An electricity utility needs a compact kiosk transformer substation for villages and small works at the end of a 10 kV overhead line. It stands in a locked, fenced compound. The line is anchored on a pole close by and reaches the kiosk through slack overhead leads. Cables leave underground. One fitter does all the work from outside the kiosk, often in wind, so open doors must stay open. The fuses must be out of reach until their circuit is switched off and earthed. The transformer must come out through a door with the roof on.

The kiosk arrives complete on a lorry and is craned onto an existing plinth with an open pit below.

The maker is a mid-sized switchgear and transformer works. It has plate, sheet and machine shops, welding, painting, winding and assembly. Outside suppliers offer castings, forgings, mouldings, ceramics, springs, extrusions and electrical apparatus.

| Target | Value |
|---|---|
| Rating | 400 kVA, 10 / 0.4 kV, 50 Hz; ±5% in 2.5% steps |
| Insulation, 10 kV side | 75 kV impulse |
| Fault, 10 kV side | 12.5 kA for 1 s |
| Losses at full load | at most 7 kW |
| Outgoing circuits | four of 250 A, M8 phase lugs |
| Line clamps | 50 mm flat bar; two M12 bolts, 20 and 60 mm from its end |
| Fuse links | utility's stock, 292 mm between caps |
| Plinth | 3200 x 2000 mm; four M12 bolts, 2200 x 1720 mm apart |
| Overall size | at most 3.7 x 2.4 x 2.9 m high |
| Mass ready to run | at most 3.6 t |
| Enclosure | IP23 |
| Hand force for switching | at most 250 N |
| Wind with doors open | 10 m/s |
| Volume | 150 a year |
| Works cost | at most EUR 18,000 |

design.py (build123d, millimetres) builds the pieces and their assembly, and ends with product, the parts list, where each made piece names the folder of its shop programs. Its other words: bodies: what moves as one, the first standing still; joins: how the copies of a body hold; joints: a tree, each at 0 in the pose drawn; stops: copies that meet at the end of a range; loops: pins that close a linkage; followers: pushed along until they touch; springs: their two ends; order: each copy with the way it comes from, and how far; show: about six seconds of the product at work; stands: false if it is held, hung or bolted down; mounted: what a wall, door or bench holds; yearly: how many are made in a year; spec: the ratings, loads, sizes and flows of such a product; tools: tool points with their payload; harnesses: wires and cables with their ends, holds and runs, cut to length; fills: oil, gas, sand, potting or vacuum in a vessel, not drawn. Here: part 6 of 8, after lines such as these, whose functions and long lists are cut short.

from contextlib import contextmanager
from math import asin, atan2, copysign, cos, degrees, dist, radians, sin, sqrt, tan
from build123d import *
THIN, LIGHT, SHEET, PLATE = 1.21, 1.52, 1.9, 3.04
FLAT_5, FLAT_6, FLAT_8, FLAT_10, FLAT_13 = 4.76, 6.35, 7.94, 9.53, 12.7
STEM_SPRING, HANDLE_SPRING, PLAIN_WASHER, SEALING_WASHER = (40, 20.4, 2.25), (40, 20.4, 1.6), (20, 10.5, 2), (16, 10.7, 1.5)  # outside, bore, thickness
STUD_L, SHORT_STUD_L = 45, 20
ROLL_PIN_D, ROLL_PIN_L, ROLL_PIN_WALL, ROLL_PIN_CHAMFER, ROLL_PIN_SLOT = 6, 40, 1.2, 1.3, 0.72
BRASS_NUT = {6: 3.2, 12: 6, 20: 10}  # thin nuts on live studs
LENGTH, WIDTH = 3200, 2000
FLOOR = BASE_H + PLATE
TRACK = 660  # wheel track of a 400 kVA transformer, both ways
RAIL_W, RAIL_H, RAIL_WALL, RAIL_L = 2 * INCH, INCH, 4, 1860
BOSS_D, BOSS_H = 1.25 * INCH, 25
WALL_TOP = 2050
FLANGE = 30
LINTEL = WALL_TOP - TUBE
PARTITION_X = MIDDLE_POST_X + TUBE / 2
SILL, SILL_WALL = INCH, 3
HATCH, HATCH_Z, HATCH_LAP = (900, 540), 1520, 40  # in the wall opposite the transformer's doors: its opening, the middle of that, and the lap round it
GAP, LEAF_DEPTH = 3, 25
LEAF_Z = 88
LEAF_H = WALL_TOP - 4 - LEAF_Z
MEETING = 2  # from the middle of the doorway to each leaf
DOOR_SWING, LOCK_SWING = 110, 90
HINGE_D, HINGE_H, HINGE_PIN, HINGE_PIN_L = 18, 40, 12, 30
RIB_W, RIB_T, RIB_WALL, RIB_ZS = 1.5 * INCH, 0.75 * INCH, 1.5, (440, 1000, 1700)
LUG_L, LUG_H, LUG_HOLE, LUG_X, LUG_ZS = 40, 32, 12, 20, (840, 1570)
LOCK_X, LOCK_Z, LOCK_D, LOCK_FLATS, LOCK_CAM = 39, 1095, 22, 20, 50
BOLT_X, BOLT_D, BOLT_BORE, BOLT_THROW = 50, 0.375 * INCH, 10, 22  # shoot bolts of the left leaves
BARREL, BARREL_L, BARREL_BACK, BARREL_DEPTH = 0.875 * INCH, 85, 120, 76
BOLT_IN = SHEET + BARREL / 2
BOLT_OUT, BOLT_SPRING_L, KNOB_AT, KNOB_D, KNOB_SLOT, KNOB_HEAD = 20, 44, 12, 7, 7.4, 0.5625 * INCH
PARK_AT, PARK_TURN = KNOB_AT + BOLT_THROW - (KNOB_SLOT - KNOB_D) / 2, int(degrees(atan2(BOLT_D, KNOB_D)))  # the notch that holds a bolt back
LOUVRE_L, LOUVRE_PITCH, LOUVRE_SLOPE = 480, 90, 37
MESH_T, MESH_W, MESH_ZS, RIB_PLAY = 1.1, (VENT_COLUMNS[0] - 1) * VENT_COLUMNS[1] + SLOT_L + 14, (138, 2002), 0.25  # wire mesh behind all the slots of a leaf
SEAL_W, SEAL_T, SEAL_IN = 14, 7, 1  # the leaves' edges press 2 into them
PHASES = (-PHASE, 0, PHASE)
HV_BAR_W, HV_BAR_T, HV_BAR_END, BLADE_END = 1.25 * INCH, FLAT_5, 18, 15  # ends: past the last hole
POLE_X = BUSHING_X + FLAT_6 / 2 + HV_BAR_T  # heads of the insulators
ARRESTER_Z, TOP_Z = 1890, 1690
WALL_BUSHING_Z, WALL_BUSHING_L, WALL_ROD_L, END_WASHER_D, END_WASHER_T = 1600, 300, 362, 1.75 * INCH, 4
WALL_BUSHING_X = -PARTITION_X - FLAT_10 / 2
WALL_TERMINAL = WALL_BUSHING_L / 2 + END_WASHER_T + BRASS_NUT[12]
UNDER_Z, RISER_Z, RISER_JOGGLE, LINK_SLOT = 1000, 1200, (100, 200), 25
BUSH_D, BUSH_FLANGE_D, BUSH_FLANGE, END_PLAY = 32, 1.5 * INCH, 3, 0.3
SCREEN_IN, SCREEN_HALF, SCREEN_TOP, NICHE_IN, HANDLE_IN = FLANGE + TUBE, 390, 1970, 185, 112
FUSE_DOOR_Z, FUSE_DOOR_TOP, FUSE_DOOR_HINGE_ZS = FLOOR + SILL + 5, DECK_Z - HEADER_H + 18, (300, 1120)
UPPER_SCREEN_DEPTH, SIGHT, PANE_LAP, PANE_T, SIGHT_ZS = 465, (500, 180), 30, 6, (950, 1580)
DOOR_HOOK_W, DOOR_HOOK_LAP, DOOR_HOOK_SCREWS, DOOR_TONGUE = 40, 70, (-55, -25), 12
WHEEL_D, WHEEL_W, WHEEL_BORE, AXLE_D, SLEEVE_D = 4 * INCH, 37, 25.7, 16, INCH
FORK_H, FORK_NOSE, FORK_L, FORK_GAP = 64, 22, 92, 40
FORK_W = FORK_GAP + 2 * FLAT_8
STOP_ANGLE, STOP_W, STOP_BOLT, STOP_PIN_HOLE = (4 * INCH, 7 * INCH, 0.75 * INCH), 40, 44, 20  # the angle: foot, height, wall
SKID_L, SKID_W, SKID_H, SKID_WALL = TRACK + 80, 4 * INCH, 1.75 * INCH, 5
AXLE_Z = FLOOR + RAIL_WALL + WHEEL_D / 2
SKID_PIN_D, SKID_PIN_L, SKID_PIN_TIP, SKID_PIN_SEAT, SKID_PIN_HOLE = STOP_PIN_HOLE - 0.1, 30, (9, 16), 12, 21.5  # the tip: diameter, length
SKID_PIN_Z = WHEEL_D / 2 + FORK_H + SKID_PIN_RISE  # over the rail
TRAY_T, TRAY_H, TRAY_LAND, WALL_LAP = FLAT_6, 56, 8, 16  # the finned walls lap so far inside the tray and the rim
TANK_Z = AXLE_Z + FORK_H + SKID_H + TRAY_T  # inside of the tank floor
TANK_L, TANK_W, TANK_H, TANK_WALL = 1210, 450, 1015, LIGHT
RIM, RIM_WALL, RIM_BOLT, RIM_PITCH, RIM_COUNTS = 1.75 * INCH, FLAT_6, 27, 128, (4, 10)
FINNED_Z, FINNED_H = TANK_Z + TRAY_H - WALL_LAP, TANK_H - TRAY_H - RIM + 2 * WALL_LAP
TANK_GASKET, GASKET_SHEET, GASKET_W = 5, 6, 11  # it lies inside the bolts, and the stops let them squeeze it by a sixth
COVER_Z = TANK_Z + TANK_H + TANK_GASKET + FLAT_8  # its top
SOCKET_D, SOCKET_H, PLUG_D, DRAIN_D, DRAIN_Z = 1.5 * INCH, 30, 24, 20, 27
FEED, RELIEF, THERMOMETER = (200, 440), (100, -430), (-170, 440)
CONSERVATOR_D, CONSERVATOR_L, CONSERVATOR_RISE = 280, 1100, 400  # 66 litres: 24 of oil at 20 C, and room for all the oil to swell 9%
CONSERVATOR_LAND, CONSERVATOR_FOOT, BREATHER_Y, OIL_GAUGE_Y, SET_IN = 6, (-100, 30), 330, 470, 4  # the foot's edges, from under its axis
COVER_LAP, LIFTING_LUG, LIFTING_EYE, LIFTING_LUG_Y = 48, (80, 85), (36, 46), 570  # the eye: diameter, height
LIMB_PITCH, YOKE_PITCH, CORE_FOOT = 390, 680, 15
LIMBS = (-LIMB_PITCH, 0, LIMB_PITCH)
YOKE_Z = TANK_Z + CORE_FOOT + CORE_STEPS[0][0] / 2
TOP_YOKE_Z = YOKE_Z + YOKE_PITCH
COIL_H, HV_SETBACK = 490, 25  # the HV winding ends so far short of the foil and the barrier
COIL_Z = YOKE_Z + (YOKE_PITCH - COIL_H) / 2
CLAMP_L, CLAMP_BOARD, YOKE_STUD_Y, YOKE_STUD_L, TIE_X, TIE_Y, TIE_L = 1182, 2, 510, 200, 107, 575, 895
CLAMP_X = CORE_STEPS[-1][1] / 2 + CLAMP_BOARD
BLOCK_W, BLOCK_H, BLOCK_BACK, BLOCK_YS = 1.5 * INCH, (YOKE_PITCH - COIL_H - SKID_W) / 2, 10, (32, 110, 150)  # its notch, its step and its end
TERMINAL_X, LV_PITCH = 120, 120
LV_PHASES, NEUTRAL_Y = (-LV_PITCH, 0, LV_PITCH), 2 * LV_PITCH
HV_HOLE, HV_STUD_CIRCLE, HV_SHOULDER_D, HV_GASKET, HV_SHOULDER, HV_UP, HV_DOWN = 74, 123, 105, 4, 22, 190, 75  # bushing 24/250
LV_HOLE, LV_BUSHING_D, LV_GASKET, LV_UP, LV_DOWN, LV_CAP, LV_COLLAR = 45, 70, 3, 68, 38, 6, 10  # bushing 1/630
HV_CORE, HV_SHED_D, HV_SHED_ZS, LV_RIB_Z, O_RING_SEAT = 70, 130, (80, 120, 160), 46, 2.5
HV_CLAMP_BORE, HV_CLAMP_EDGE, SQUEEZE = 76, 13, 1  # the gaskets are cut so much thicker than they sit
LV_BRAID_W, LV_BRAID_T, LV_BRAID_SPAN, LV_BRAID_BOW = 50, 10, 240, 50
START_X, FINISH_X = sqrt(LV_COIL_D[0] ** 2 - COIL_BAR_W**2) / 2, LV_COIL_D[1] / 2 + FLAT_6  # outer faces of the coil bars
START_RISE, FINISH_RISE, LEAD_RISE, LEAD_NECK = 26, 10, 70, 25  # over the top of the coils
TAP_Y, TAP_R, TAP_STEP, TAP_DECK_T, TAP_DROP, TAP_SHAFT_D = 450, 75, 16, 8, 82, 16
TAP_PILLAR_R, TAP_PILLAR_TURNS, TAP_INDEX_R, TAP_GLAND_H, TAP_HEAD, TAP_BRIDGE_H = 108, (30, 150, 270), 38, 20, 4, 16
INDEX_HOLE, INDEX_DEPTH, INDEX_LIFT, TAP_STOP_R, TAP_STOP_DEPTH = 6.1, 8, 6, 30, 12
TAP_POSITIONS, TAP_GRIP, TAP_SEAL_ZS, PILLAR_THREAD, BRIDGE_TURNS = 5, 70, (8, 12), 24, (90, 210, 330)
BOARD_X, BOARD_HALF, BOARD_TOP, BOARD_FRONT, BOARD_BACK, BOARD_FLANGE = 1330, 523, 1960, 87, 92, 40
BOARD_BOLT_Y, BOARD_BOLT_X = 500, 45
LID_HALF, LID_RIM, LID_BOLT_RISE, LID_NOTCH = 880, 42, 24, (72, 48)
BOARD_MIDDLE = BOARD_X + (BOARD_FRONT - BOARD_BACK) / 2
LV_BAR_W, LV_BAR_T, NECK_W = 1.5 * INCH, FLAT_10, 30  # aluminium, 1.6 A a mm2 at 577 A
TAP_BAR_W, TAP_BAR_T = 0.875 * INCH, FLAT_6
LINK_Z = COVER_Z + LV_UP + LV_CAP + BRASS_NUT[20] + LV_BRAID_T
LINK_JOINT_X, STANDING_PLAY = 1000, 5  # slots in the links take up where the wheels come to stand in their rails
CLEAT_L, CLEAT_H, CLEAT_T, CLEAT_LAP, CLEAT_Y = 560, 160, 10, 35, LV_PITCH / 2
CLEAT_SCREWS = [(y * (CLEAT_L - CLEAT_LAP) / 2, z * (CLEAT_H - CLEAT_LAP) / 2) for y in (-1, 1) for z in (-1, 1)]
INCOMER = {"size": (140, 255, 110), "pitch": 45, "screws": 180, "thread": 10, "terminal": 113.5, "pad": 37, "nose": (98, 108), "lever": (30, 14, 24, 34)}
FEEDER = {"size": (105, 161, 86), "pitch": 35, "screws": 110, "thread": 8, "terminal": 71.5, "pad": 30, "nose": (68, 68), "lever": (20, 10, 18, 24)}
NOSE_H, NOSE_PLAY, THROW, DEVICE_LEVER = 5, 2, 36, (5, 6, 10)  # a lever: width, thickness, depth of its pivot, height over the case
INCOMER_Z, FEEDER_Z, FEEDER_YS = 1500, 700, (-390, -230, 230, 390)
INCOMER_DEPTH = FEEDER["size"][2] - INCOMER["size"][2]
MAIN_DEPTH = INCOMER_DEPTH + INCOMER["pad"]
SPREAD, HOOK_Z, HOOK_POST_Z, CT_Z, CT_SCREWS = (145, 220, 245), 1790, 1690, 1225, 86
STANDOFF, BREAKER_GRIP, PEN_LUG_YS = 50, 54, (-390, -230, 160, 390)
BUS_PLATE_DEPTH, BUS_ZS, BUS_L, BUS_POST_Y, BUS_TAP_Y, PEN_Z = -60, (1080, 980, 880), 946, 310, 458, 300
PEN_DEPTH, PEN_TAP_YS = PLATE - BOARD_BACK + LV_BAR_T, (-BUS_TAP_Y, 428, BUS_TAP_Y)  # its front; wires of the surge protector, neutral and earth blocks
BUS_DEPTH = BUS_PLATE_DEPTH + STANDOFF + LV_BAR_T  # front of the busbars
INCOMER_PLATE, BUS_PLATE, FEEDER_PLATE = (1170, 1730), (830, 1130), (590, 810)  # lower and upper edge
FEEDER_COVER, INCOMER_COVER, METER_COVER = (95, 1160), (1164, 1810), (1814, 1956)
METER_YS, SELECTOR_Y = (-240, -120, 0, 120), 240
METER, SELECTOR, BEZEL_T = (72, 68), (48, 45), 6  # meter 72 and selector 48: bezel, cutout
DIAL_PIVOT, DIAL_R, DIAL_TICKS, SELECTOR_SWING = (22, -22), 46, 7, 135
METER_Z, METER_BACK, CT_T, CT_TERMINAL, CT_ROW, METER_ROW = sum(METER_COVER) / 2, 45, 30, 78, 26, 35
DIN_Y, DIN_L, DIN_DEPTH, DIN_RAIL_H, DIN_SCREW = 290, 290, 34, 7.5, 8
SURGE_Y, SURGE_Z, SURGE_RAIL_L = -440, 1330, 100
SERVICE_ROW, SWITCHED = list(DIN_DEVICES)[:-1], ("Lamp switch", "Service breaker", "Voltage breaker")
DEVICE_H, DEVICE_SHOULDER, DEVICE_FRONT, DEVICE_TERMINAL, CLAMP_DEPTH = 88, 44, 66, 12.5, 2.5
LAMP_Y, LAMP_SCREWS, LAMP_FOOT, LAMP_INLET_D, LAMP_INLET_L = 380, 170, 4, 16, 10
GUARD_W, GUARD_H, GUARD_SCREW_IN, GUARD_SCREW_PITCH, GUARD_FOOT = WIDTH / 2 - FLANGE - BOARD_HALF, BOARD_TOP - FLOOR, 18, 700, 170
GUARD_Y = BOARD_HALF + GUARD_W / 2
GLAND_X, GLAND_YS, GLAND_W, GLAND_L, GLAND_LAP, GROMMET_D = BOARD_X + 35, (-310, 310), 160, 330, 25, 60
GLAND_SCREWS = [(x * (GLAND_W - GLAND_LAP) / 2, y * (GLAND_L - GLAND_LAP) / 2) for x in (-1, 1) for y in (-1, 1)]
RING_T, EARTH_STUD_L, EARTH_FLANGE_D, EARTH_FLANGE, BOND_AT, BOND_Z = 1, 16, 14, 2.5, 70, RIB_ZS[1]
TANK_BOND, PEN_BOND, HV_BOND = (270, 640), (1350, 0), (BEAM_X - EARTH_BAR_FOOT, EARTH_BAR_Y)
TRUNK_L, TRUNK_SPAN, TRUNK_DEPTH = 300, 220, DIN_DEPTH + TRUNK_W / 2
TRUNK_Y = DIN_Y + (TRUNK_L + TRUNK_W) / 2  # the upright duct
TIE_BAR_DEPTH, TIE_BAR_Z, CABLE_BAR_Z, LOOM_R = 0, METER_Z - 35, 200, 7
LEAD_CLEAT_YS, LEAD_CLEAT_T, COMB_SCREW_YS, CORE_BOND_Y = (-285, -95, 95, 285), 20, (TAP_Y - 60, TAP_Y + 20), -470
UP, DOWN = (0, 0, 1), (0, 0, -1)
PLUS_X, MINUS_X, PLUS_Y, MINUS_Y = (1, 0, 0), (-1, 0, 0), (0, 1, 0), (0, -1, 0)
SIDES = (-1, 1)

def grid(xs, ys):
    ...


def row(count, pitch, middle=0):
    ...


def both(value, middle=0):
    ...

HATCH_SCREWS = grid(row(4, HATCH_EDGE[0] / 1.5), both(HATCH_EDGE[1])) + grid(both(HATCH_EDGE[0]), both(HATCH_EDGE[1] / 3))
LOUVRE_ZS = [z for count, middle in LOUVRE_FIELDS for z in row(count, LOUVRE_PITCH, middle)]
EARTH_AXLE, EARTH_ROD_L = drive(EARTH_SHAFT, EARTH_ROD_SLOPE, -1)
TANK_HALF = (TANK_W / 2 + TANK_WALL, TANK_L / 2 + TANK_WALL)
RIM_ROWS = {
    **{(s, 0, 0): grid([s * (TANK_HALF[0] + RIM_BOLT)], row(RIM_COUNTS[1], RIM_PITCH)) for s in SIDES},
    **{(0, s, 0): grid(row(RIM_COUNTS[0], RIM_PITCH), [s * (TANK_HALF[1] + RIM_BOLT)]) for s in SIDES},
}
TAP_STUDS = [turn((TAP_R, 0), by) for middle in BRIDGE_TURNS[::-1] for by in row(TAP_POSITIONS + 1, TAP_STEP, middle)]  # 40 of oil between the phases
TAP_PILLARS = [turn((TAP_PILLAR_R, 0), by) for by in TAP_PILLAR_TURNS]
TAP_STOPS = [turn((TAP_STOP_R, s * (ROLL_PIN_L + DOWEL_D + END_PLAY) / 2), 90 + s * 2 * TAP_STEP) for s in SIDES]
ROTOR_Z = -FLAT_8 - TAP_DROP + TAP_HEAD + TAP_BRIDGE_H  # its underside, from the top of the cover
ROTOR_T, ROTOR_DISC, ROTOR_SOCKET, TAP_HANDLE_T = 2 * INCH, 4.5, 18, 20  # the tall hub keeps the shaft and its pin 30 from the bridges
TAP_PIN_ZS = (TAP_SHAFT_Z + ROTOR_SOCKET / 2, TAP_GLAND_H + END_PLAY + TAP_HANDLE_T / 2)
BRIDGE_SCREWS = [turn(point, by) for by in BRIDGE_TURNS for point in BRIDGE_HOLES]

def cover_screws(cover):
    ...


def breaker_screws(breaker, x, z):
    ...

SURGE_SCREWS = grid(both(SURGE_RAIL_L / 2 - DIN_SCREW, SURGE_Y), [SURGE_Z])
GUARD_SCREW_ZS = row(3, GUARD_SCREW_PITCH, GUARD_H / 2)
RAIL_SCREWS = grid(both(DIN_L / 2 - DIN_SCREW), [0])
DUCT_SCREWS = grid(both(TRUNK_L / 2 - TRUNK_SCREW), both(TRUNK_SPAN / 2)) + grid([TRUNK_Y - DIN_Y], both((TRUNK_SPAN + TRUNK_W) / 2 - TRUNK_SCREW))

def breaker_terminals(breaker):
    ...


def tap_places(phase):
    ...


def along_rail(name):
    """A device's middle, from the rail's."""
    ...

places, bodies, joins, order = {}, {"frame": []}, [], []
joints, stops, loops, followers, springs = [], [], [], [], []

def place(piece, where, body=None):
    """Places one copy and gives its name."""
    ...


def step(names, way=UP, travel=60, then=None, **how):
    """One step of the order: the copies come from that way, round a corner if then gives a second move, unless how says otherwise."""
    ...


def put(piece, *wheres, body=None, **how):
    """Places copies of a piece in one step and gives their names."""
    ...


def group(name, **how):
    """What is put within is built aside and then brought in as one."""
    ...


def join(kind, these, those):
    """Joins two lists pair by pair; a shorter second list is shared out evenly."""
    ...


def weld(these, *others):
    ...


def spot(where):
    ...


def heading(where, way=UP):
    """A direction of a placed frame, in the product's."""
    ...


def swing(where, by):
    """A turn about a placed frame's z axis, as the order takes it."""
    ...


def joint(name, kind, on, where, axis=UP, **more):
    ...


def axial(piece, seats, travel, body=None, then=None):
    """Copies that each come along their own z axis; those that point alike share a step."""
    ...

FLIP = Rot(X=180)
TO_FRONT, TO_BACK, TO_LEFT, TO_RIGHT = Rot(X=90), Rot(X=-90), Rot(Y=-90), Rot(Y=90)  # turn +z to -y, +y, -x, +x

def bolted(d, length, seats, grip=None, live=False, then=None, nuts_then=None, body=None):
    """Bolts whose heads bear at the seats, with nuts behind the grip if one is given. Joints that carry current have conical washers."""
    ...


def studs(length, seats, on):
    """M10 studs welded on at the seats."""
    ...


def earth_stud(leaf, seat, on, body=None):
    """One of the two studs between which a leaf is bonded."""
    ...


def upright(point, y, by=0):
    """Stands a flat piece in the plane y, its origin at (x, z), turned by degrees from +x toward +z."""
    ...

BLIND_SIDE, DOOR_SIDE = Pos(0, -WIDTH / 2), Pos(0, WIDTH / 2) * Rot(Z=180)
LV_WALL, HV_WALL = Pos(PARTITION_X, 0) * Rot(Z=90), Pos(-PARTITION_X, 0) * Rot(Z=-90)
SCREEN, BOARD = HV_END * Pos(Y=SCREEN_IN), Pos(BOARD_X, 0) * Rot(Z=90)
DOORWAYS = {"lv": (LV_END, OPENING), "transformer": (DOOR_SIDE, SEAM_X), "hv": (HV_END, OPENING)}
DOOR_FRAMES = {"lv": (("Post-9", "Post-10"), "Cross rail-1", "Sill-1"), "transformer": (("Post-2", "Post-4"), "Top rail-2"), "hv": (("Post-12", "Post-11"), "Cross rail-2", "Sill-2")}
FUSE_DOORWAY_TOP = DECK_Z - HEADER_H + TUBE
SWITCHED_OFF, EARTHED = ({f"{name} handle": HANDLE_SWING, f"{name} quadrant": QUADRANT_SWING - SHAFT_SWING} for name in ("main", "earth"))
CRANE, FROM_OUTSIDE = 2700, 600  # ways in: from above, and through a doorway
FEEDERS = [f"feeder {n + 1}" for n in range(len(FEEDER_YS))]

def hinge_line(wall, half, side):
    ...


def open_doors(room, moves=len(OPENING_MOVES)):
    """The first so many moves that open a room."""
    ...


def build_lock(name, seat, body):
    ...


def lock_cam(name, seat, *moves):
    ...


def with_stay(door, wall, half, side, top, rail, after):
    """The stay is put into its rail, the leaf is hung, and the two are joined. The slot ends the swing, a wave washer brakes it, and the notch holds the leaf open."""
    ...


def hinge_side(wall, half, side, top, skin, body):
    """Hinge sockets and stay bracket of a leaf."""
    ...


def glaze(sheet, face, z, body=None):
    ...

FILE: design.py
def build_fuse_door(rail):
    door, lock = "fuse door", SCREEN * Pos(SCREEN_HALF - LOCK_X, 0, LOCK_Z) * TO_FRONT
    stay = with_stay(door, SCREEN, SCREEN_HALF, -1, FUSE_DOORWAY_TOP, rail, {**open_doors("hv"), **SWITCHED_OFF, **EARTHED, "fuse lock": LOCK_SWING})
    with stay, group(door, turn=swing(hinge_line(SCREEN, SCREEN_HALF, -1), -90), travel=HINGE_PIN_L + 2, then=(-200, 0, 0)):
        skin = put("Fuse door", SCREEN * Pos(Z=FUSE_DOOR_Z), body=door)
        hinge_side(SCREEN, SCREEN_HALF, -1, FUSE_DOORWAY_TOP, skin, door)
        earth_stud(("fuse", -1), SCREEN * Pos(BOND_AT - SCREEN_HALF, SHEET, BOND_Z) * TO_BACK, skin[0], door)
        glaze(skin, SCREEN, SIGHT_ZS[0], door)
        build_lock("fuse lock", lock, door)
    bond_leaf("fuse", -1, SCREEN)
    lock_cam("fuse lock", lock, (0, 0, -4), (-100, 0, 0), (0, 0, -20))
    hook = SCREEN * Pos(SCREEN_HALF, 0, EARTH_AXLE[1]) * TO_FRONT
    put("Door hook", hook, body=door, way=PLUS_Y, travel=20, then=(-150, 0, 0))
    bolted(6, 12, [hook * Pos(x, 0, -SHEET) * FLIP for x in DOOR_HOOK_SCREWS], then=(60, 60, 0), body=door)  # screwed in with the door open


def build_shoot_bolts(room, skin):
    wall, door = DOORWAYS[room][0], f"{room} left door"
    for end, z, by in (("upper", LEAF_H - BARREL_BACK, 0), ("lower", BARREL_BACK, 180)):
        seat = wall * Pos(-BOLT_X, BOLT_IN, LEAF_Z + z) * Rot(Y=by)
        bolt, floor = f"{room} {end} bolt", seat * Pos(Z=-BARREL_DEPTH)
        barrel = put("Bolt barrel", seat, body=door, way=heading(wall, PLUS_Y))
        weld(barrel, skin)
        spring = axial("Bolt spring", [floor], BARREL_DEPTH + BARREL_BACK, body=door)
        axial("Shoot bolt", [seat], 200, body=bolt)
        knob = axial("Bolt knob", [seat * Pos(0, BOLT_D / 2, -KNOB_AT) * TO_BACK], 20, body=bolt)
        drawn_back = {**open_doors(room, 2), f"{bolt}.slide": BOLT_THROW}
        joint(bolt, "turn-slide", door, seat, DOWN, range={"slide": [0, BOLT_THROW], "turn": [0, PARK_TURN]}, after=drawn_back)
        stops.extend({"joint": f"{bolt}.slide", "at": at, "between": knob + barrel} for at in (0, BOLT_THROW))
        springs.append({"copy": spring[0], "from": [door, spot(floor)], "to": [bolt, spot(floor * Pos(Z=BOLT_SPRING_L))]})


def build_doors(room, stay_rails):
    """A pair of leaves: shoot bolts hold the left one; the right one overlaps it and locks behind it."""
    wall, half = DOORWAYS[room]
    outward, lift, louvred = heading(wall, MINUS_Y), [0, 0, HINGE_PIN_L + 2], room == "transformer"
    lock, rib_seat = wall * Pos(LOCK_X, 0, LOCK_Z) * TO_FRONT * Rot(Z=180), SHEET + (MESH_T if louvred else 0)
    hanging = {
        "left": {"path": [lift, heading(wall, (HINGE_D, 0, 0)), heading(wall, (0, -100, 0))]},
        "right": {"turn": swing(hinge_line(wall, half, 1), 90), "path": [lift, heading(wall, (0, -100, 0))]},
    }
    for side, (hand, how) in zip(SIDES, hanging.items()):
        door, middle = f"{room} {hand} door", wall * Pos(side * (half - GAP + MEETING) / 2, 0)
        stay = with_stay(door, wall, half, side, WALL_TOP, stay_rails[room, side], open_doors(room, 4 if hand == "left" else 1))
        with stay, group(door, **how):
            skin = put(f"{hand.capitalize()} {'louvred leaf' if louvred else 'leaf'}", middle * Pos(Z=LEAF_Z), body=door)
            if louvred:
                weld(put("Vent mesh", middle * Pos(0, SHEET, MESH_ZS[0]), body=door, way=heading(wall, PLUS_Y)), skin)
            stiffeners = put("Short rib" if louvred else "Long rib", *[middle * Pos(0, rib_seat + RIB_T / 2, z) for z in RIB_ZS], body=door, way=heading(wall, PLUS_Y))
            weld(stiffeners, skin)
            earth_stud((room, side), wall * Pos(side * (half - BOND_AT), rib_seat + RIB_T, BOND_Z) * TO_BACK, stiffeners[1], door)
            hinge_side(wall, half, side, WALL_TOP, skin, door)
            if louvred:
                weld(put("Louvre blade", *[middle * Pos(Z=z + LOUVRE_PITCH / 2) * Rot(X=-LOUVRE_SLOPE) for z in LOUVRE_ZS], body=door, way=outward, travel=100), skin)
            weld(put("Padlock lug", *[wall * Pos(side * LUG_X, 0, z) for z in LUG_ZS], body=door, way=outward), skin)
            if hand == "left":
                build_shoot_bolts(room, skin)
            else:
                weld(put("Cover strip", wall * Pos(Z=LEAF_Z), body=door, way=outward), skin)
                build_lock(f"{room} lock", lock, door)
        bond_leaf(room, side, wall)
    lock_cam(f"{room} lock", lock, (0, 0, -10), (0, LOCK_Z - (SCREEN_TOP + LINTEL) / 2, 0))


def build_active_part():
    """Core, coils, clamps and low-voltage leads."""
    lower_yoke = put("Yoke", Pos(Z=YOKE_Z))
    feet = put("Core foot", *[Pos(0, y, TANK_Z) for y in both(TRACK / 2)], way=DOWN)
    limbs = put("Middle limb", Pos(Z=YOKE_Z), travel=200)
    limbs += put("Outer limb", *[Rot(Z=by) * Pos(0, LIMB_PITCH, YOKE_Z) for by in (0, 180)], travel=200)
    join("glue", feet + limbs, lower_yoke)  # limbs and yokes are interleaved sheet by sheet, and held by the clamps and varnish
    blocks = [Pos(x, y) * Plane.YZ.location for x, y in grid(both(CLAMP_X + BLOCK_W / 2), LIMBS)]

    def clamp(z, yoke):
        seats = [Rot(Z=90 * s) * Pos(0, CLAMP_X, z) for s in (1, -1)]
        clamps = []
        for seat in seats:
            board = put("Clamp board", seat, way=heading(seat, PLUS_Y), travel=10, then=(0, 0, 200))
            clamps += put("Yoke clamp", seat, way=heading(seat, PLUS_Y), travel=10, then=(0, 0, 200))
            join("glue", yoke + clamps[-1:], board)
        ends = [Pos(0, y, z) * facing * Pos(Z=CLAMP_X + SKID_WALL) for facing in (TO_LEFT, TO_RIGHT) for y in both(YOKE_STUD_Y)]
        axial(f"Bolt M16x{YOKE_STUD_L}", ends[:2], 300)
        axial("Nyloc nut M16", ends[2:], 60)
        return clamps

    def wind(layer, where, way=DOWN):
        return put(layer, where, way=way, travel=COIL_H + LEAD_RISE)

    lower_clamps = clamp(YOKE_Z, lower_yoke)
    lower = put("Coil block", *[Pos(Z=COIL_Z - BLOCK_H) * block for block in blocks], travel=700)
    join("glue", lower, lower_clamps)
    starts, finishes, hv_coils = [], [], []
    for pole, y in zip("abc", LIMBS):
        foot = Pos(0, y, COIL_Z)
        with group(f"coil {pole}", travel=700):  # each layer is wound onto the one before, and its epoxy-dotted paper bonds in the oven
            layers = wind("Coil former", foot) + wind("Inner duct strip", foot) + wind("LV winding", foot)
            finishes += wind("Finish bar", foot * Pos(FINISH_X, 0) * Rot(Z=-90), UP)
            starts += wind("Start bar", foot * Pos(START_X, 0) * Rot(Z=-90), UP)
            weld(starts[-1:] + finishes[-1:], layers[-1:])
            layers += wind("Middle duct strip", foot) + wind("Barrier tube", foot) + wind("Outer duct strip", foot)
            hv_coils += wind("HV winding", foot * Pos(Z=HV_SETBACK))
            join("glue", layers, layers[1:] + hv_coils[-1:])
    join("glue", lower, hv_coils + hv_coils)
    top = COIL_Z + COIL_H
    upper_yoke = put("Yoke", Pos(Z=TOP_YOKE_Z) * FLIP, travel=300)
    join("glue", put("Coil block", *[Pos(Z=top + BLOCK_H) * block * FLIP for block in blocks], travel=300), hv_coils + hv_coils)
    clamp(TOP_YOKE_Z, upper_yoke)
    put("Lead cleat", *[upright((0, TOP_YOKE_Z), y) for y in LEAD_CLEAT_YS], way=MINUS_X)
    axial("Tapping screw", [Pos(-TIE_X, y, TOP_YOKE_Z + SKID_W / 2) for y in LEAD_CLEAT_YS], 60)
    earth_core()
    put("Lead comb", Pos(-TIE_X, TAP_Y, TOP_YOKE_Z + SKID_W / 2) * Plane.YZ.location)
    axial("Tapping screw", [Pos(-TIE_X, y, TOP_YOKE_Z + SKID_W / 2 - SKID_WALL) * FLIP for y in COMB_SCREW_YS], 25, then=(-60, 0, 0))
    for pole, y, start in zip("ABC", LIMBS, starts):
        weld(put(f"LV lead {pole}", Pos(0, y, top), way=PLUS_X, travel=200), [start])
    weld(finishes, put("Star bar", Pos(Z=top), way=PLUS_X, travel=200))


def build_tap_switch(gland):
    axis = Pos(0, TAP_Y, COVER_Z)
    under = axis * Pos(Z=-FLAT_8)
    with group("tap rotor", way=DOWN, travel=150):
        put("Tap shaft", axis, body="tap switch")
        put("O-ring 11x3", axis * Pos(Z=10), body="tap switch", travel=50)
        rotor = put("Tap rotor", axis * Pos(Z=ROTOR_Z), body="tap switch", way=DOWN)
        join("press", axial("Roll pin", [axis * Pos(Z=TAP_PIN_ZS[0]) * TO_RIGHT * Pos(Z=ROLL_PIN_L / 2)], 120, body="tap switch"), rotor)
        put("Tap bridge", *[axis * Rot(Z=by) * Pos(Z=ROTOR_Z) for by in BRIDGE_TURNS], body="tap switch", way=DOWN)
        seats = [axis * Pos(x, y, ROTOR_Z) for x, y in BRIDGE_SCREWS]
        axial("Cap screw M5x16", [seat * FLIP * Pos(Z=THIN) for seat in seats], 20, body="tap switch")
        axial("Nyloc nut M5", [seat * Pos(Z=ROTOR_DISC) for seat in seats], 15, body="tap switch")
    seat = axis * Rot(Z=90) * Pos(Z=TAP_GLAND_H + END_PLAY + TAP_HANDLE_T / 2)
    handle = put("Tap handle", seat, body="tap switch")
    join("press", axial("Roll pin", [seat * TO_BACK * Pos(Z=ROLL_PIN_L / 2)], 45, body="tap switch"), handle)
    dowels = axial("Dowel", [axis * Pos(x, y, TAP_GLAND_H - 10) for x, y in TAP_STOPS], 40)
    join("press", dowels, gland)
    stops.extend({"joint": "tap switch", "at": s * 2 * TAP_STEP, "between": [handle[0], dowel]} for s, dowel in zip(SIDES, dowels))
    index = seat * Pos(TAP_INDEX_R, 0, TAP_HANDLE_T / 2)
    plunger = [place("Index body", index, "tap switch"), place("Index pin", index, "tap index")]
    step(plunger)
    axial("Tap pillar", [under * Pos(x, y, -BOSS_H) * FLIP for x, y in TAP_PILLARS], 30)
    deck = under * Pos(Z=-TAP_DROP)
    with group("tap deck", way=DOWN):
        put("Tap deck", deck)
        axial("Tap stud", [deck * Pos(x, y) for x, y in TAP_STUDS], 25)
        axial("Brass nut M6", [deck * Pos(x, y, -TAP_DECK_T) * FLIP for x, y in TAP_STUDS], 20)
    bolted(8, 20, [deck * Pos(x, y, -TAP_DECK_T) * FLIP for x, y in TAP_PILLARS])
    joint("tap switch", "hinge", "frame", axis, range=[-2 * TAP_STEP, 2 * TAP_STEP], holds_by=[plunger[1], gland[0]], after={"tap index": INDEX_LIFT})
    joint("tap index", "slide", "tap switch", index, range=[0, INDEX_LIFT], holds_by=plunger)


CONSERVATOR = Pos(FEED[0], 0, COVER_Z + CONSERVATOR_RISE)
CONSERVATOR_SOCKETS = [CONSERVATOR * Pos(0, y, CONSERVATOR_D / 2 - SET_IN) for y in (BREATHER_Y, OIL_GAUGE_Y)]

def build_conservator(cover):
    with group("conservator"):
        shell = put("Conservator shell", CONSERVATOR)
        legs = [put("Conservator end", CONSERVATOR * Pos(Y=s * (CONSERVATOR_L + FLAT_5) / 2) * TO_FRONT, way=(0, s, 0))[0] for s in SIDES]
        legs += put("Feed pipe", Pos(*FEED, COVER_Z), way=DOWN)
        weld(legs + put("Tank socket", *CONSERVATOR_SOCKETS), shell)
    weld(legs, cover)


def build_cover():
    """The tank cover with its conservator, bushings and tap switch."""
    top = Pos(Z=COVER_Z)
    cover = put("Tank cover", top)
    hv = [top * Pos(-TERMINAL_X, y) for y in PHASES]
    lv = [top * Pos(TERMINAL_X, y) for y in (*LV_PHASES, NEUTRAL_Y)]
    clamp_studs = [seat * Rot(Z=by) * Pos(HV_STUD_CIRCLE / 2, 0) for seat in hv for by in row(4, 90)]
    weld(put("Tank socket", *[top * Pos(*point) for point in (RELIEF, THERMOMETER)]), cover)
    weld(put("Lifting lug", *[top * Pos(0, y) for y in both(LIFTING_LUG_Y)]), cover)
    gland = put("Tap gland", top * Pos(0, TAP_Y))
    weld(gland, cover)
    hangers = [*grid(both(TIE_X), both(TIE_Y)), *[(x, y + TAP_Y) for x, y in TAP_PILLARS]]
    weld(axial("Tapped boss", [top * Pos(x, y, -FLAT_8) * FLIP for x, y in hangers], 30), cover)
    studs(STUD_L, clamp_studs, cover)
    build_conservator(cover)
    build_tap_switch(gland)

    axial("HV bushing gasket", [seat * Pos(Z=-SQUEEZE / 2) for seat in hv], 100)
    axial("HV bushing", hv, 200)
    for s in SIDES:
        put("Bushing clamp", *[seat * Rot(Z=90 - 90 * s) * Pos(Z=HV_SHOULDER) for seat in hv], path=[[0, 0, STUD_L - HV_SHOULDER + 2], [s * 90, 0, 0]])
        axial("Flange nut M10", [stud * Pos(Z=HV_SHOULDER + FLAT_6) for stud in clamp_studs if s * (stud.position.X + TERMINAL_X) > 0], 19, then=(s * 90, 0, 0))
    put("HV stem", *hv, way=DOWN, travel=350)
    axial("End washer", [seat * Pos(Z=-HV_DOWN) * FLIP for seat in hv], 40)
    axial("Brass nut M12", [seat * Pos(Z=-HV_DOWN - END_WASHER_T) * FLIP for seat in hv], 40)
    axial("O-ring 12x3", [seat * Pos(Z=HV_UP - O_RING_SEAT / 2) for seat in hv], 40)
    axial("End washer", [seat * Pos(Z=HV_UP) for seat in hv], 40)
    axial("Brass nut M12", [seat * Pos(Z=HV_UP + END_WASHER_T) for seat in hv], 40)

    axial("LV bushing gasket", [seat * Pos(Z=-SQUEEZE / 2) for seat in lv], 100)
    axial("LV bushing", lv, 100)
    put("LV bushing foot", *lv, way=DOWN)
    put("LV stem", *lv, way=DOWN, travel=200)
    axial("O-ring 20x3", [seat * Pos(Z=LV_UP - O_RING_SEAT / 2) for seat in lv], 55)
    axial("LV bushing cap", [seat * Pos(Z=LV_UP) for seat in lv], 55)
    axial("Brass nut M20", [seat * Pos(Z=LV_UP + LV_CAP) for seat in lv], 55)
    axial("LV braid", [seat * Pos(Z=LINK_Z - COVER_Z - LV_BRAID_T) for seat in lv], 55)
    axial("Full nut M20", [seat * Pos(Z=LINK_Z - COVER_Z) for seat in lv], 55)
    return lv


def wheel_stops(side):
    seats = [Pos(x, side * (TRACK + WHEEL_D) / 2, FLOOR + RAIL_WALL) * Rot(Z=90 - 90 * side) for x in both(TRACK / 2)]
    for k, seat in enumerate(seats):
        with group(f"{'near' if side > 0 else 'far'} wheel stop {k + 1}", path=[[0, side * (SKID_PIN_L + 5), 0], [0, 0, RAIL_H], [0, 450, 0]]):
            stop = put("Wheel stop", seat)
            weld(axial("Skid pin", [seat * Pos(Z=SKID_PIN_Z) * TO_FRONT], 20), stop)
    axial("Flange bolt M12x45", [seat * Pos(0, STOP_BOLT, STOP_ANGLE[2]) for seat in seats], 60, then=(100, 0, 0))


def build_transformer():
    """The active part hangs under the cover and is lowered into the tank with it. Filled and tested, the transformer is rolled in through its doorway."""
    wheel_stops(-1)
    with group("transformer", way=PLUS_Y, travel=WIDTH):
        floor = put("Tank floor", Pos(Z=TANK_Z))
        near, far = (Rot(Z=by) * Pos(0, -TANK_HALF[1], TANK_Z) * TO_FRONT for by in (180, 0))
        tray_ends = put("Drain end", near) + put("Tray end", far)
        weld(tray_ends, floor)
        drain = near * Pos(0, DRAIN_Z, TRAY_T)
        weld(axial("Tank socket", [drain], 60), tray_ends[:1])
        ends = put("Tank end", *[Rot(Z=by) * Pos(-TANK_W / 2, TANK_L / 2, FINNED_Z) for by in (0, 180)])
        weld(put("Core stop", *[Rot(Z=by) * Pos(x, -TANK_L / 2, TANK_Z) for by in (0, 180) for x in both(TIE_X)], travel=TANK_H), floor)
        sides = put("Tank side", *[Rot(Z=-90 * s) * Pos(-TANK_HALF[1], TANK_W / 2, FINNED_Z) for s in SIDES], travel=TANK_H)
        weld(sides, floor)
        weld(ends, tray_ends, sides[:1], sides[1:])
        rim_ends, rim_sides = [], []
        for s in SIDES:
            rim_ends += put("Rim end", Rot(Z=90 + 90 * s) * Pos(0, TANK_HALF[1], TANK_Z + TANK_H), way=(0, -s, 0), travel=250)
            rim_sides += put("Rim side", Rot(Z=-90 * s) * Pos(0, TANK_HALF[0], TANK_Z + TANK_H), way=(s, 0, 0), travel=250)
        weld(rim_ends + rim_sides, ends + sides)
        weld(rim_ends, rim_sides[:1], rim_sides[1:])
        for piece, member, rims in (("Side stop", "Rim side", rim_sides), ("End stop", "Rim end", rim_ends)):
            weld(put(piece, *[heel * Pos(Y=RIM_BOLT) for heel in places[member]]), rims)
        skids = put("Skid", *[Pos(0, y, AXLE_Z + FORK_H) for y in both(TRACK / 2)], way=DOWN)
        weld(skids, floor)
        axles = [Pos(x, y, AXLE_Z) for y in both(TRACK / 2) for x in both(TRACK / 2)]
        weld(put("Wheel cheek", *[axle * Pos(x, 0) for axle in axles for x in both((FORK_GAP + FLAT_8) / 2)], way=DOWN), skids)
        earth = [Pos(TANK_BOND[0], (TRACK + SKID_W) / 2, AXLE_Z + FORK_H + SKID_H / 2) * TO_BACK]
        weld(axial("Tapped boss", earth, 400), skids[1:])
        wheels = []
        for k, axle in enumerate(axles):
            with group(f"wheel {k + 1}", way=DOWN, travel=100):
                wheels += put("Wheel", axle * TO_RIGHT)
                axial("Axle sleeve", [axle * TO_RIGHT * Pos(Z=-FORK_GAP / 2)], FORK_W)
        axial("Bolt M16x80", [axle * TO_RIGHT * Pos(Z=FORK_W / 2) for axle in axles], 85)
        axial("Nyloc nut M16", [axle * TO_LEFT * Pos(Z=FORK_W / 2) for axle in axles], 30)
        join("glue", rim_ends + rim_sides, put("Tank gasket", Pos(Z=TANK_Z + TANK_H)))
        with group("active part", travel=TANK_H + 50):
            build_active_part()
            ties = [Pos(x, y) for x, y in grid(both(TIE_X), both(TIE_Y))]
            axial("Flange nut M12", [tie * Pos(Z=TOP_YOKE_Z + SKID_W / 2) for tie in ties], 20)
            with group("tank cover", travel=200):
                lv = build_cover()
            under = [seat * Pos(Z=-LV_DOWN - LV_COLLAR - FLAT_6) * FLIP for seat in lv]
            axial("Stem spring", under, 27)
            axial("Full nut M20", [seat * Pos(Z=STEM_SPRING[2]) for seat in under], 25)
            wire_active_part()
            axial(f"Threaded rod M12x{TIE_L}", [tie * Pos(Z=COVER_Z - FLAT_8 - 5 - TIE_L) * FLIP for tie in ties], TANK_H + 50)
            for s, pair in zip(SIDES, (ties[:2], ties[2:])):
                axial("Flange nut M12", [tie * Pos(Z=YOKE_Z + SKID_W / 2 - SKID_WALL) * FLIP for tie in pair], 23, then=(s * 60, 0, 0))
        for way, points in RIM_ROWS.items():
            bolted(10, 35, [Pos(x, y, COVER_Z) for x, y in points], FLAT_8 + TANK_GASKET + RIM_WALL, nuts_then=[60 * v for v in way])
        axial("Oil plug", [drain * Pos(Z=SOCKET_H)], 20)
        put("Relief valve", Pos(*RELIEF, COVER_Z + SOCKET_H), travel=20, then=(-400, 0, 0))
        put("Thermometer", Pos(*THERMOMETER, COVER_Z + SOCKET_H), travel=130)
        for piece, seat in zip(("Breather", "Oil gauge"), CONSERVATOR_SOCKETS):
            put(piece, seat * Pos(Z=SOCKET_H), travel=CONSERVATOR_D)
    join("rests", wheels, 2 * ["Transformer rail-1", "Transformer rail-2"])
    wheel_stops(1)
    bond_tank(earth[0] * Pos(Z=BOSS_H))

    terminal = COVER_Z + HV_UP + END_WASHER_T + BRASS_NUT[12]
    put("HV foil link", *[Pos(-TERMINAL_X, y, terminal) for y in PHASES], way=PLUS_X, travel=LINK_SLOT - 2, then=(0, 0, 800))
    axial("Terminal nut M12", [Pos(-TERMINAL_X, y, terminal + HV_BAR_T) for y in PHASES], 25)
    axial("Terminal nut M12", [Pos(WALL_BUSHING_X + WALL_TERMINAL + HV_BAR_T, y, WALL_BUSHING_Z) * TO_RIGHT for y in PHASES], 20)


def on_board(x, depth, z):
    """A seat on the board whose z axis points toward the doors."""
    return BOARD * Pos(x, -depth, z) * TO_FRONT


def hang_cover(piece, edges):
    return put(piece, BOARD * Pos(0, -BOARD_FRONT - LIGHT, edges[0]), way=PLUS_X, travel=60, then=(200, 0, 60))


def screw_on(edges):
    bolted(6, 12, [on_board(y, BOARD_FRONT + LIGHT, z) for y, z in grid(both(BOARD_BOLT_Y), cover_screws(edges))])


def with_toggle(piece, name, seat, front, sunk):
    axle = seat * Pos(Z=front - sunk) * Rot(X=-THROW / 2)
    parts = [place(piece, seat), place(f"{piece} toggle", axle, name)]
    joint(name, "hinge", "frame", axle, PLUS_X, range=[0, THROW], holds_by=parts)
    return parts


def build_auxiliaries():
    """Surge protector, service row, ducts, meters and lamp, and their wires."""
    rail = put("Short DIN rail", on_board(SURGE_Y, INCOMER_DEPTH, SURGE_Z), way=PLUS_X, travel=20, then=(0, 100, 0))
    axial("Cap screw M5x8", [on_board(y, INCOMER_DEPTH + 1, z) for y, z in SURGE_SCREWS], 20, then=(0, 100, 0))
    join("snap", axial("Surge protector", [on_board(SURGE_Y, INCOMER_DEPTH + DIN_RAIL_H, SURGE_Z)], 150), rail)
    wire_surge_protector()

    panel = on_board(DIN_Y, DIN_DEPTH, INCOMER_Z)
    rail = axial("DIN rail", [panel], 100)
    axial("Cap screw M5x8", [panel * Pos(*point, 1) for point in RAIL_SCREWS], 100)
    for name in SERVICE_ROW:
        seat = panel * Pos(along_rail(name), 0, DIN_RAIL_H)
        parts = with_toggle(name, name.lower(), seat, DEVICE_FRONT, DEVICE_LEVER[1]) if name in SWITCHED else [place(name, seat)]
        step(parts, PLUS_X, 100)
        join("snap", parts[:1], rail)
    seats = {"Cross duct": [panel * Pos(0, y) for y in both(TRUNK_SPAN / 2)], "Upright duct": [panel * Pos(TRUNK_Y - DIN_Y, 0) * Rot(Z=90)]}
    ducts = {piece: axial(piece, seats[piece], 100) for piece in seats}
    axial("Cap screw M5x8", [panel * Pos(*point, 2) for point in DUCT_SCREWS], 100)
    with group("meter cover", way=PLUS_X, travel=250):
        cover = hang_cover("Meter cover", METER_COVER)
        earth_stud(("meter cover", -1), on_board(BOND_AT - BOARD_BOLT_Y, BOARD_FRONT, METER_Z) * FLIP, cover[0])
    screw_on(METER_COVER)
    bond_cover()
    for piece, ys in (("Ammeter", METER_YS[:3]), ("Voltmeter", METER_YS[3:])):
        meters = axial(piece, [on_board(y, BOARD_FRONT + LIGHT, METER_Z) for y in ys], 250)
        join("snap", put("Meter retainer", *[on_board(y, BOARD_FRONT, METER_Z) for y in ys], way=MINUS_X, travel=METER_BACK + 5, then=(0, 0, 150)), meters)
    seat = on_board(SELECTOR_Y, BOARD_FRONT + LIGHT, METER_Z)
    selector = [place("Voltmeter switch", seat), place("Selector knob", seat * Pos(Z=BEZEL_T), "selector")]
    step(selector, PLUS_X, 250)
    join("snap", selector[:1], cover)
    joint("selector", "hinge", "frame", seat, range=list(both(SELECTOR_SWING)), holds_by=selector)
    lamp = on_board(LAMP_Y, BOARD_FRONT + LIGHT, METER_Z)
    axial("Lamp", [lamp], 60)
    bolted(6, 16, [lamp * Pos(x, 0, LAMP_FOOT) for x in both(LAMP_SCREWS / 2)], LAMP_FOOT + LIGHT)
    wire_board()
    for piece in seats:
        join("snap", axial(f"{piece} lid", seats[piece], 100), ducts[piece])


def build_board():
    """The low-voltage board is built and wired on the bench, and lifted in over the sill."""
    def breakers(piece, breaker, seats, names):
        for seat, name in zip(seats, names):
            step(with_toggle(piece, name, seat, breaker["size"][2] + NOSE_H, breaker["lever"][2]), travel=40, then=(300, 0, 0))
        axial("Cap screw M5x60", [seat * Pos(x, y, BREAKER_GRIP) for seat in seats for x, y in breaker_screws(breaker, 0, 0)], 140)

    with group("board", travel=SILL + 3, then=(600, 0, 0)):
        sides = put("Board side", Pos(BOARD_MIDDLE, -BOARD_HALF, FLOOR))
        plates = []
        for piece, depth, edges in (("Incomer plate", INCOMER_DEPTH, INCOMER_PLATE), ("Busbar plate", BUS_PLATE_DEPTH, BUS_PLATE), ("Feeder plate", 0, FEEDER_PLATE)):
            plates += put(piece, BOARD * Pos(0, -depth, edges[0]), way=PLUS_Y)
        plates += put("Tie bar", *[on_board(0, TIE_BAR_DEPTH, z) for z in (TIE_BAR_Z, CABLE_BAR_Z)], way=PLUS_Y)
        put("PEN bar", on_board(0, PEN_DEPTH - LV_BAR_T, PEN_Z), way=PLUS_Y)
        sides += put("Board side", Pos(BOARD_MIDDLE, BOARD_HALF, FLOOR) * Rot(Z=180), way=PLUS_Y)
        weld(plates, sides[:1], sides[1:])
        weld(put("Rail bracket", BOARD * Pos(DIN_Y, -DIN_DEPTH, INCOMER_Z), way=PLUS_X, travel=150), plates[:1])
        earth_stud(("meter cover", -1), Pos(BOARD_X + DIN_DEPTH, PLATE - BOARD_HALF, METER_Z) * TO_BACK, sides[0])

        for s in SIDES:
            bolted(10, 30, [on_board(s * BOARD_BOLT_Y, PEN_DEPTH, PEN_Z)], LV_BAR_T + PLATE, live=True, then=(0, -s * 60, 0))
        bolted(10, 30, [on_board(y, PEN_DEPTH, PEN_Z) for y in PEN_LUG_YS], LV_BAR_T, live=True)  # for the site's cables

        posts = [on_board(y, BUS_PLATE_DEPTH, z) for y, z in grid(both(BUS_POST_Y), BUS_ZS)]
        posts += [on_board(y, INCOMER_DEPTH - PLATE, HOOK_POST_Z) * FLIP for y in LV_PHASES]
        axial("Busbar insulator", posts, 200)
        bolted(10, 20, [post * FLIP * Pos(Z=PLATE) for post in posts], live=True)
        put("Outer busbar", on_board(0, BUS_DEPTH, BUS_ZS[0]), on_board(0, BUS_DEPTH, BUS_ZS[2]) * Rot(Z=180), way=PLUS_X, travel=150)
        put("Middle busbar", on_board(0, BUS_DEPTH, BUS_ZS[1]), way=PLUS_X, travel=150)

        seats = [on_board(y, INCOMER_DEPTH, CT_Z) for y in LV_PHASES]
        axial("Current transformer", seats, 150)
        axial("Cap screw M5x10", [seat * Pos(x, 0, 5) for seat in seats for x in both(CT_SCREWS / 2)], 120)
        joints_at = [on_board(y, BUS_DEPTH, z) for y, z in zip(LV_PHASES, BUS_ZS)]
        axial("Busbar spacer", joints_at, 150)
        main = BOARD * Pos(0, -MAIN_DEPTH, INCOMER_Z)
        for pole in "ACB":
            put(f"LV dropper {pole}", main, travel=1200)
        bolted(12, 50, [seat * Pos(Z=MAIN_DEPTH - BUS_DEPTH + LV_BAR_T) for seat in joints_at], MAIN_DEPTH - BUS_DEPTH + 2 * LV_BAR_T, live=True)
        incomer = on_board(0, INCOMER_DEPTH, INCOMER_Z)
        breakers("Incomer", INCOMER, [incomer], ["incomer"])
        put("Incoming bar", *[main * Pos(y, 0) for y in LV_PHASES], travel=15, then=(-200, 0, 0))
        put("Middle spreader", main, way=PLUS_X, travel=150)
        put("Outer spreader", main, main * Pos(0, -LV_BAR_T) * Rot(Z=180), way=PLUS_X, travel=150)
        bolted(10, 35, [on_board(y, MAIN_DEPTH + LV_BAR_T, INCOMER_Z + SPREAD[2]) for y in LV_PHASES], 2 * LV_BAR_T, live=True, nuts_then=(0, 50, 0))
        bolted(10, 25, [incomer * Pos(x, y, INCOMER["pad"] + LV_BAR_T) for x, y in breaker_terminals(INCOMER)], live=True)
        bolted(10, 25, [post * Pos(Z=STANDOFF + LV_BAR_T) for post in posts], live=True)

        feeders = [on_board(y, 0, FEEDER_Z) for y in FEEDER_YS]
        breakers("Feeder breaker", FEEDER, feeders, FEEDERS)
        for phase, pole in enumerate("ABC"):
            put(f"Feeder tap {pole}", *[BOARD * Pos(y, -FEEDER["pad"], FEEDER_Z + FEEDER["terminal"]) for y in tap_places(phase)], way=PLUS_X, travel=150)
        bolted(8, 30, [on_board(y, BUS_DEPTH + TAP_BAR_T, z) for phase, z in enumerate(BUS_ZS) for y in tap_places(phase)], TAP_BAR_T + LV_BAR_T, live=True)
        for length, bar, y in ((20, TAP_BAR_T, FEEDER["terminal"]), (16, 0, -FEEDER["terminal"])):  # the lower ones take the site's cables
            bolted(8, length, [seat * Pos(x, y, FEEDER["pad"] + bar) for seat in feeders for x in row(3, FEEDER["pitch"])], live=True)

        build_auxiliaries()

    for s in SIDES:
        guard = Pos(BOARD_MIDDLE - GUARD_SCREW_IN, s * GUARD_Y, FLOOR + GUARD_H / 2) * Rot(X=90 + 90 * s) * Rot(Z=-90) * Pos(Z=-GUARD_H / 2)
        put("Board guard", guard, way=MINUS_X, travel=200, then=(0, -s * 80, 0))
        bolted(6, 12, [Pos(BOARD_MIDDLE, s * (BOARD_HALF + SHEET), FLOOR + z) * Rot(X=-90 * s) for z in GUARD_SCREW_ZS], then=(30, s * 30, 0))
    bolted(6, 12, [Pos(BOARD_MIDDLE, y, FLOOR + SHEET) for y in both(GUARD_Y + GUARD_FOOT)], then=(120, 0, 0))
    for s in SIDES:
        bolted(10, 20, [Pos(x, s * BOARD_BOLT_Y, FLOOR + PLATE) for x in both(BOARD_BOLT_X, BOARD_MIDDLE)], then=(0, -s * 60, 60))

    put("Neutral bar", BOARD * Pos(NEUTRAL_Y, LV_BAR_T - PEN_DEPTH, PEN_Z), path=[[-100, 0, 0], [0, 0, CRANE]])
    bolted(12, 40, [on_board(NEUTRAL_Y, PEN_DEPTH, PEN_Z)], 2 * LV_BAR_T, live=True, nuts_then=(0, 60, 0))
    bolted(12, 40, [Pos(LINK_JOINT_X, y, LINK_Z + 2 * LV_BAR_T) for y in (*LV_PHASES, NEUTRAL_Y)], 2 * LV_BAR_T, live=True, nuts_then=(0, 60, 0))
    bond_pen_bar()
    put("Board lid", Pos(PARTITION_X, 0, BOARD_TOP), travel=400)
    for s in SIDES:
        seat = Pos(BOARD_MIDDLE - BOARD_BOLT_X, s * BOARD_BOLT_Y, BOARD_TOP)
        bolted(10, 20, [seat * Pos(Z=LIGHT)])
        put("Flange nut M10", seat * Pos(Z=-PLATE) * FLIP, path=[[0, 0, -20], [0, -s * 150, 0], [0, 0, -160], [400, 0, 0]])
    bolted(10, 20, [Pos(PARTITION_X + LIGHT, y, BOARD_TOP + LID_BOLT_RISE) * TO_RIGHT for y in both(BOARD_BOLT_Y)], LIGHT + SHEET, then=(0, 0, 100), nuts_then=(-40, 0, 0))

    for piece, edges in (("Feeder cover", FEEDER_COVER), ("Incomer cover", INCOMER_COVER)):  # they carry nothing live, and their serrated screws earth them
        hang_cover(piece, edges)
        screw_on(edges)


def build_lv_room():
    """What goes in before the board: the bars from the transformer and the cable outlets."""
    cleat = LV_WALL * Pos(CLEAT_Y, 0, LINK_Z + LV_BAR_T / 2) * TO_FRONT
    axial("Bar cleat", [cleat], 60)
    bolted(8, 25, [cleat * Pos(x, y, CLEAT_T) for x, y in CLEAT_SCREWS], CLEAT_T + SHEET, nuts_then=(-40, 0, 0))
    palms = [Pos(TERMINAL_X + LV_BRAID_SPAN, y, LINK_Z) for y in (*LV_PHASES, NEUTRAL_Y)]
    put("LV link", *palms, way=PLUS_X, travel=1500)
    bolted(12, 40, [palm * Pos(Z=LV_BAR_T) for palm in palms], LV_BAR_T + LV_BRAID_T, live=True, nuts_then=(0, 60, 0))
    plates = put("Gland plate", *[Pos(GLAND_X, y, FLOOR) for y in GLAND_YS])
    bolted(6, 12, [Pos(GLAND_X + dx, y + dy, FLOOR + SHEET) for y in GLAND_YS for dx, dy in GLAND_SCREWS])
    join("snap", put("Grommet", *[Pos(GLAND_X, y, FLOOR + SHEET) for y in FEEDER_YS]), plates)


def build_hatch():
    """Through its opening the transformer's far terminals are joined and freed."""
    seat = BLIND_SIDE * Pos(Z=HATCH_Z)
    put("Hatch", seat, way=MINUS_Y)
    bolted(6, 12, [seat * Pos(x, -SHEET, z) * TO_FRONT for x, z in HATCH_SCREWS])


def build_seals():
    for room, (posts, *rails) in DOOR_FRAMES.items():
        wall, half = DOORWAYS[room]
        face, outward = wall * Pos(Y=FLANGE), heading(wall, MINUS_Y)
        jambs = [face * Pos(x, 0, (WALL_TOP + FLOOR) / 2) * TO_RIGHT for x in both(half - SEAL_IN - SEAL_W / 2)]
        join("glue", put("Jamb seal", *jambs, way=outward), list(posts))
        for z, rail in zip((WALL_TOP - SEAL_W / 2, FLOOR + SEAL_W / 2), rails):
            join("glue", put("Side seal" if room == "transformer" else "End seal", face * Pos(Z=z), way=outward), [rail])


LINE_BRAID_SEATS = [Pos(POLE_X - HV_BAR_T, y, ARRESTER_Z) for y in PHASES]
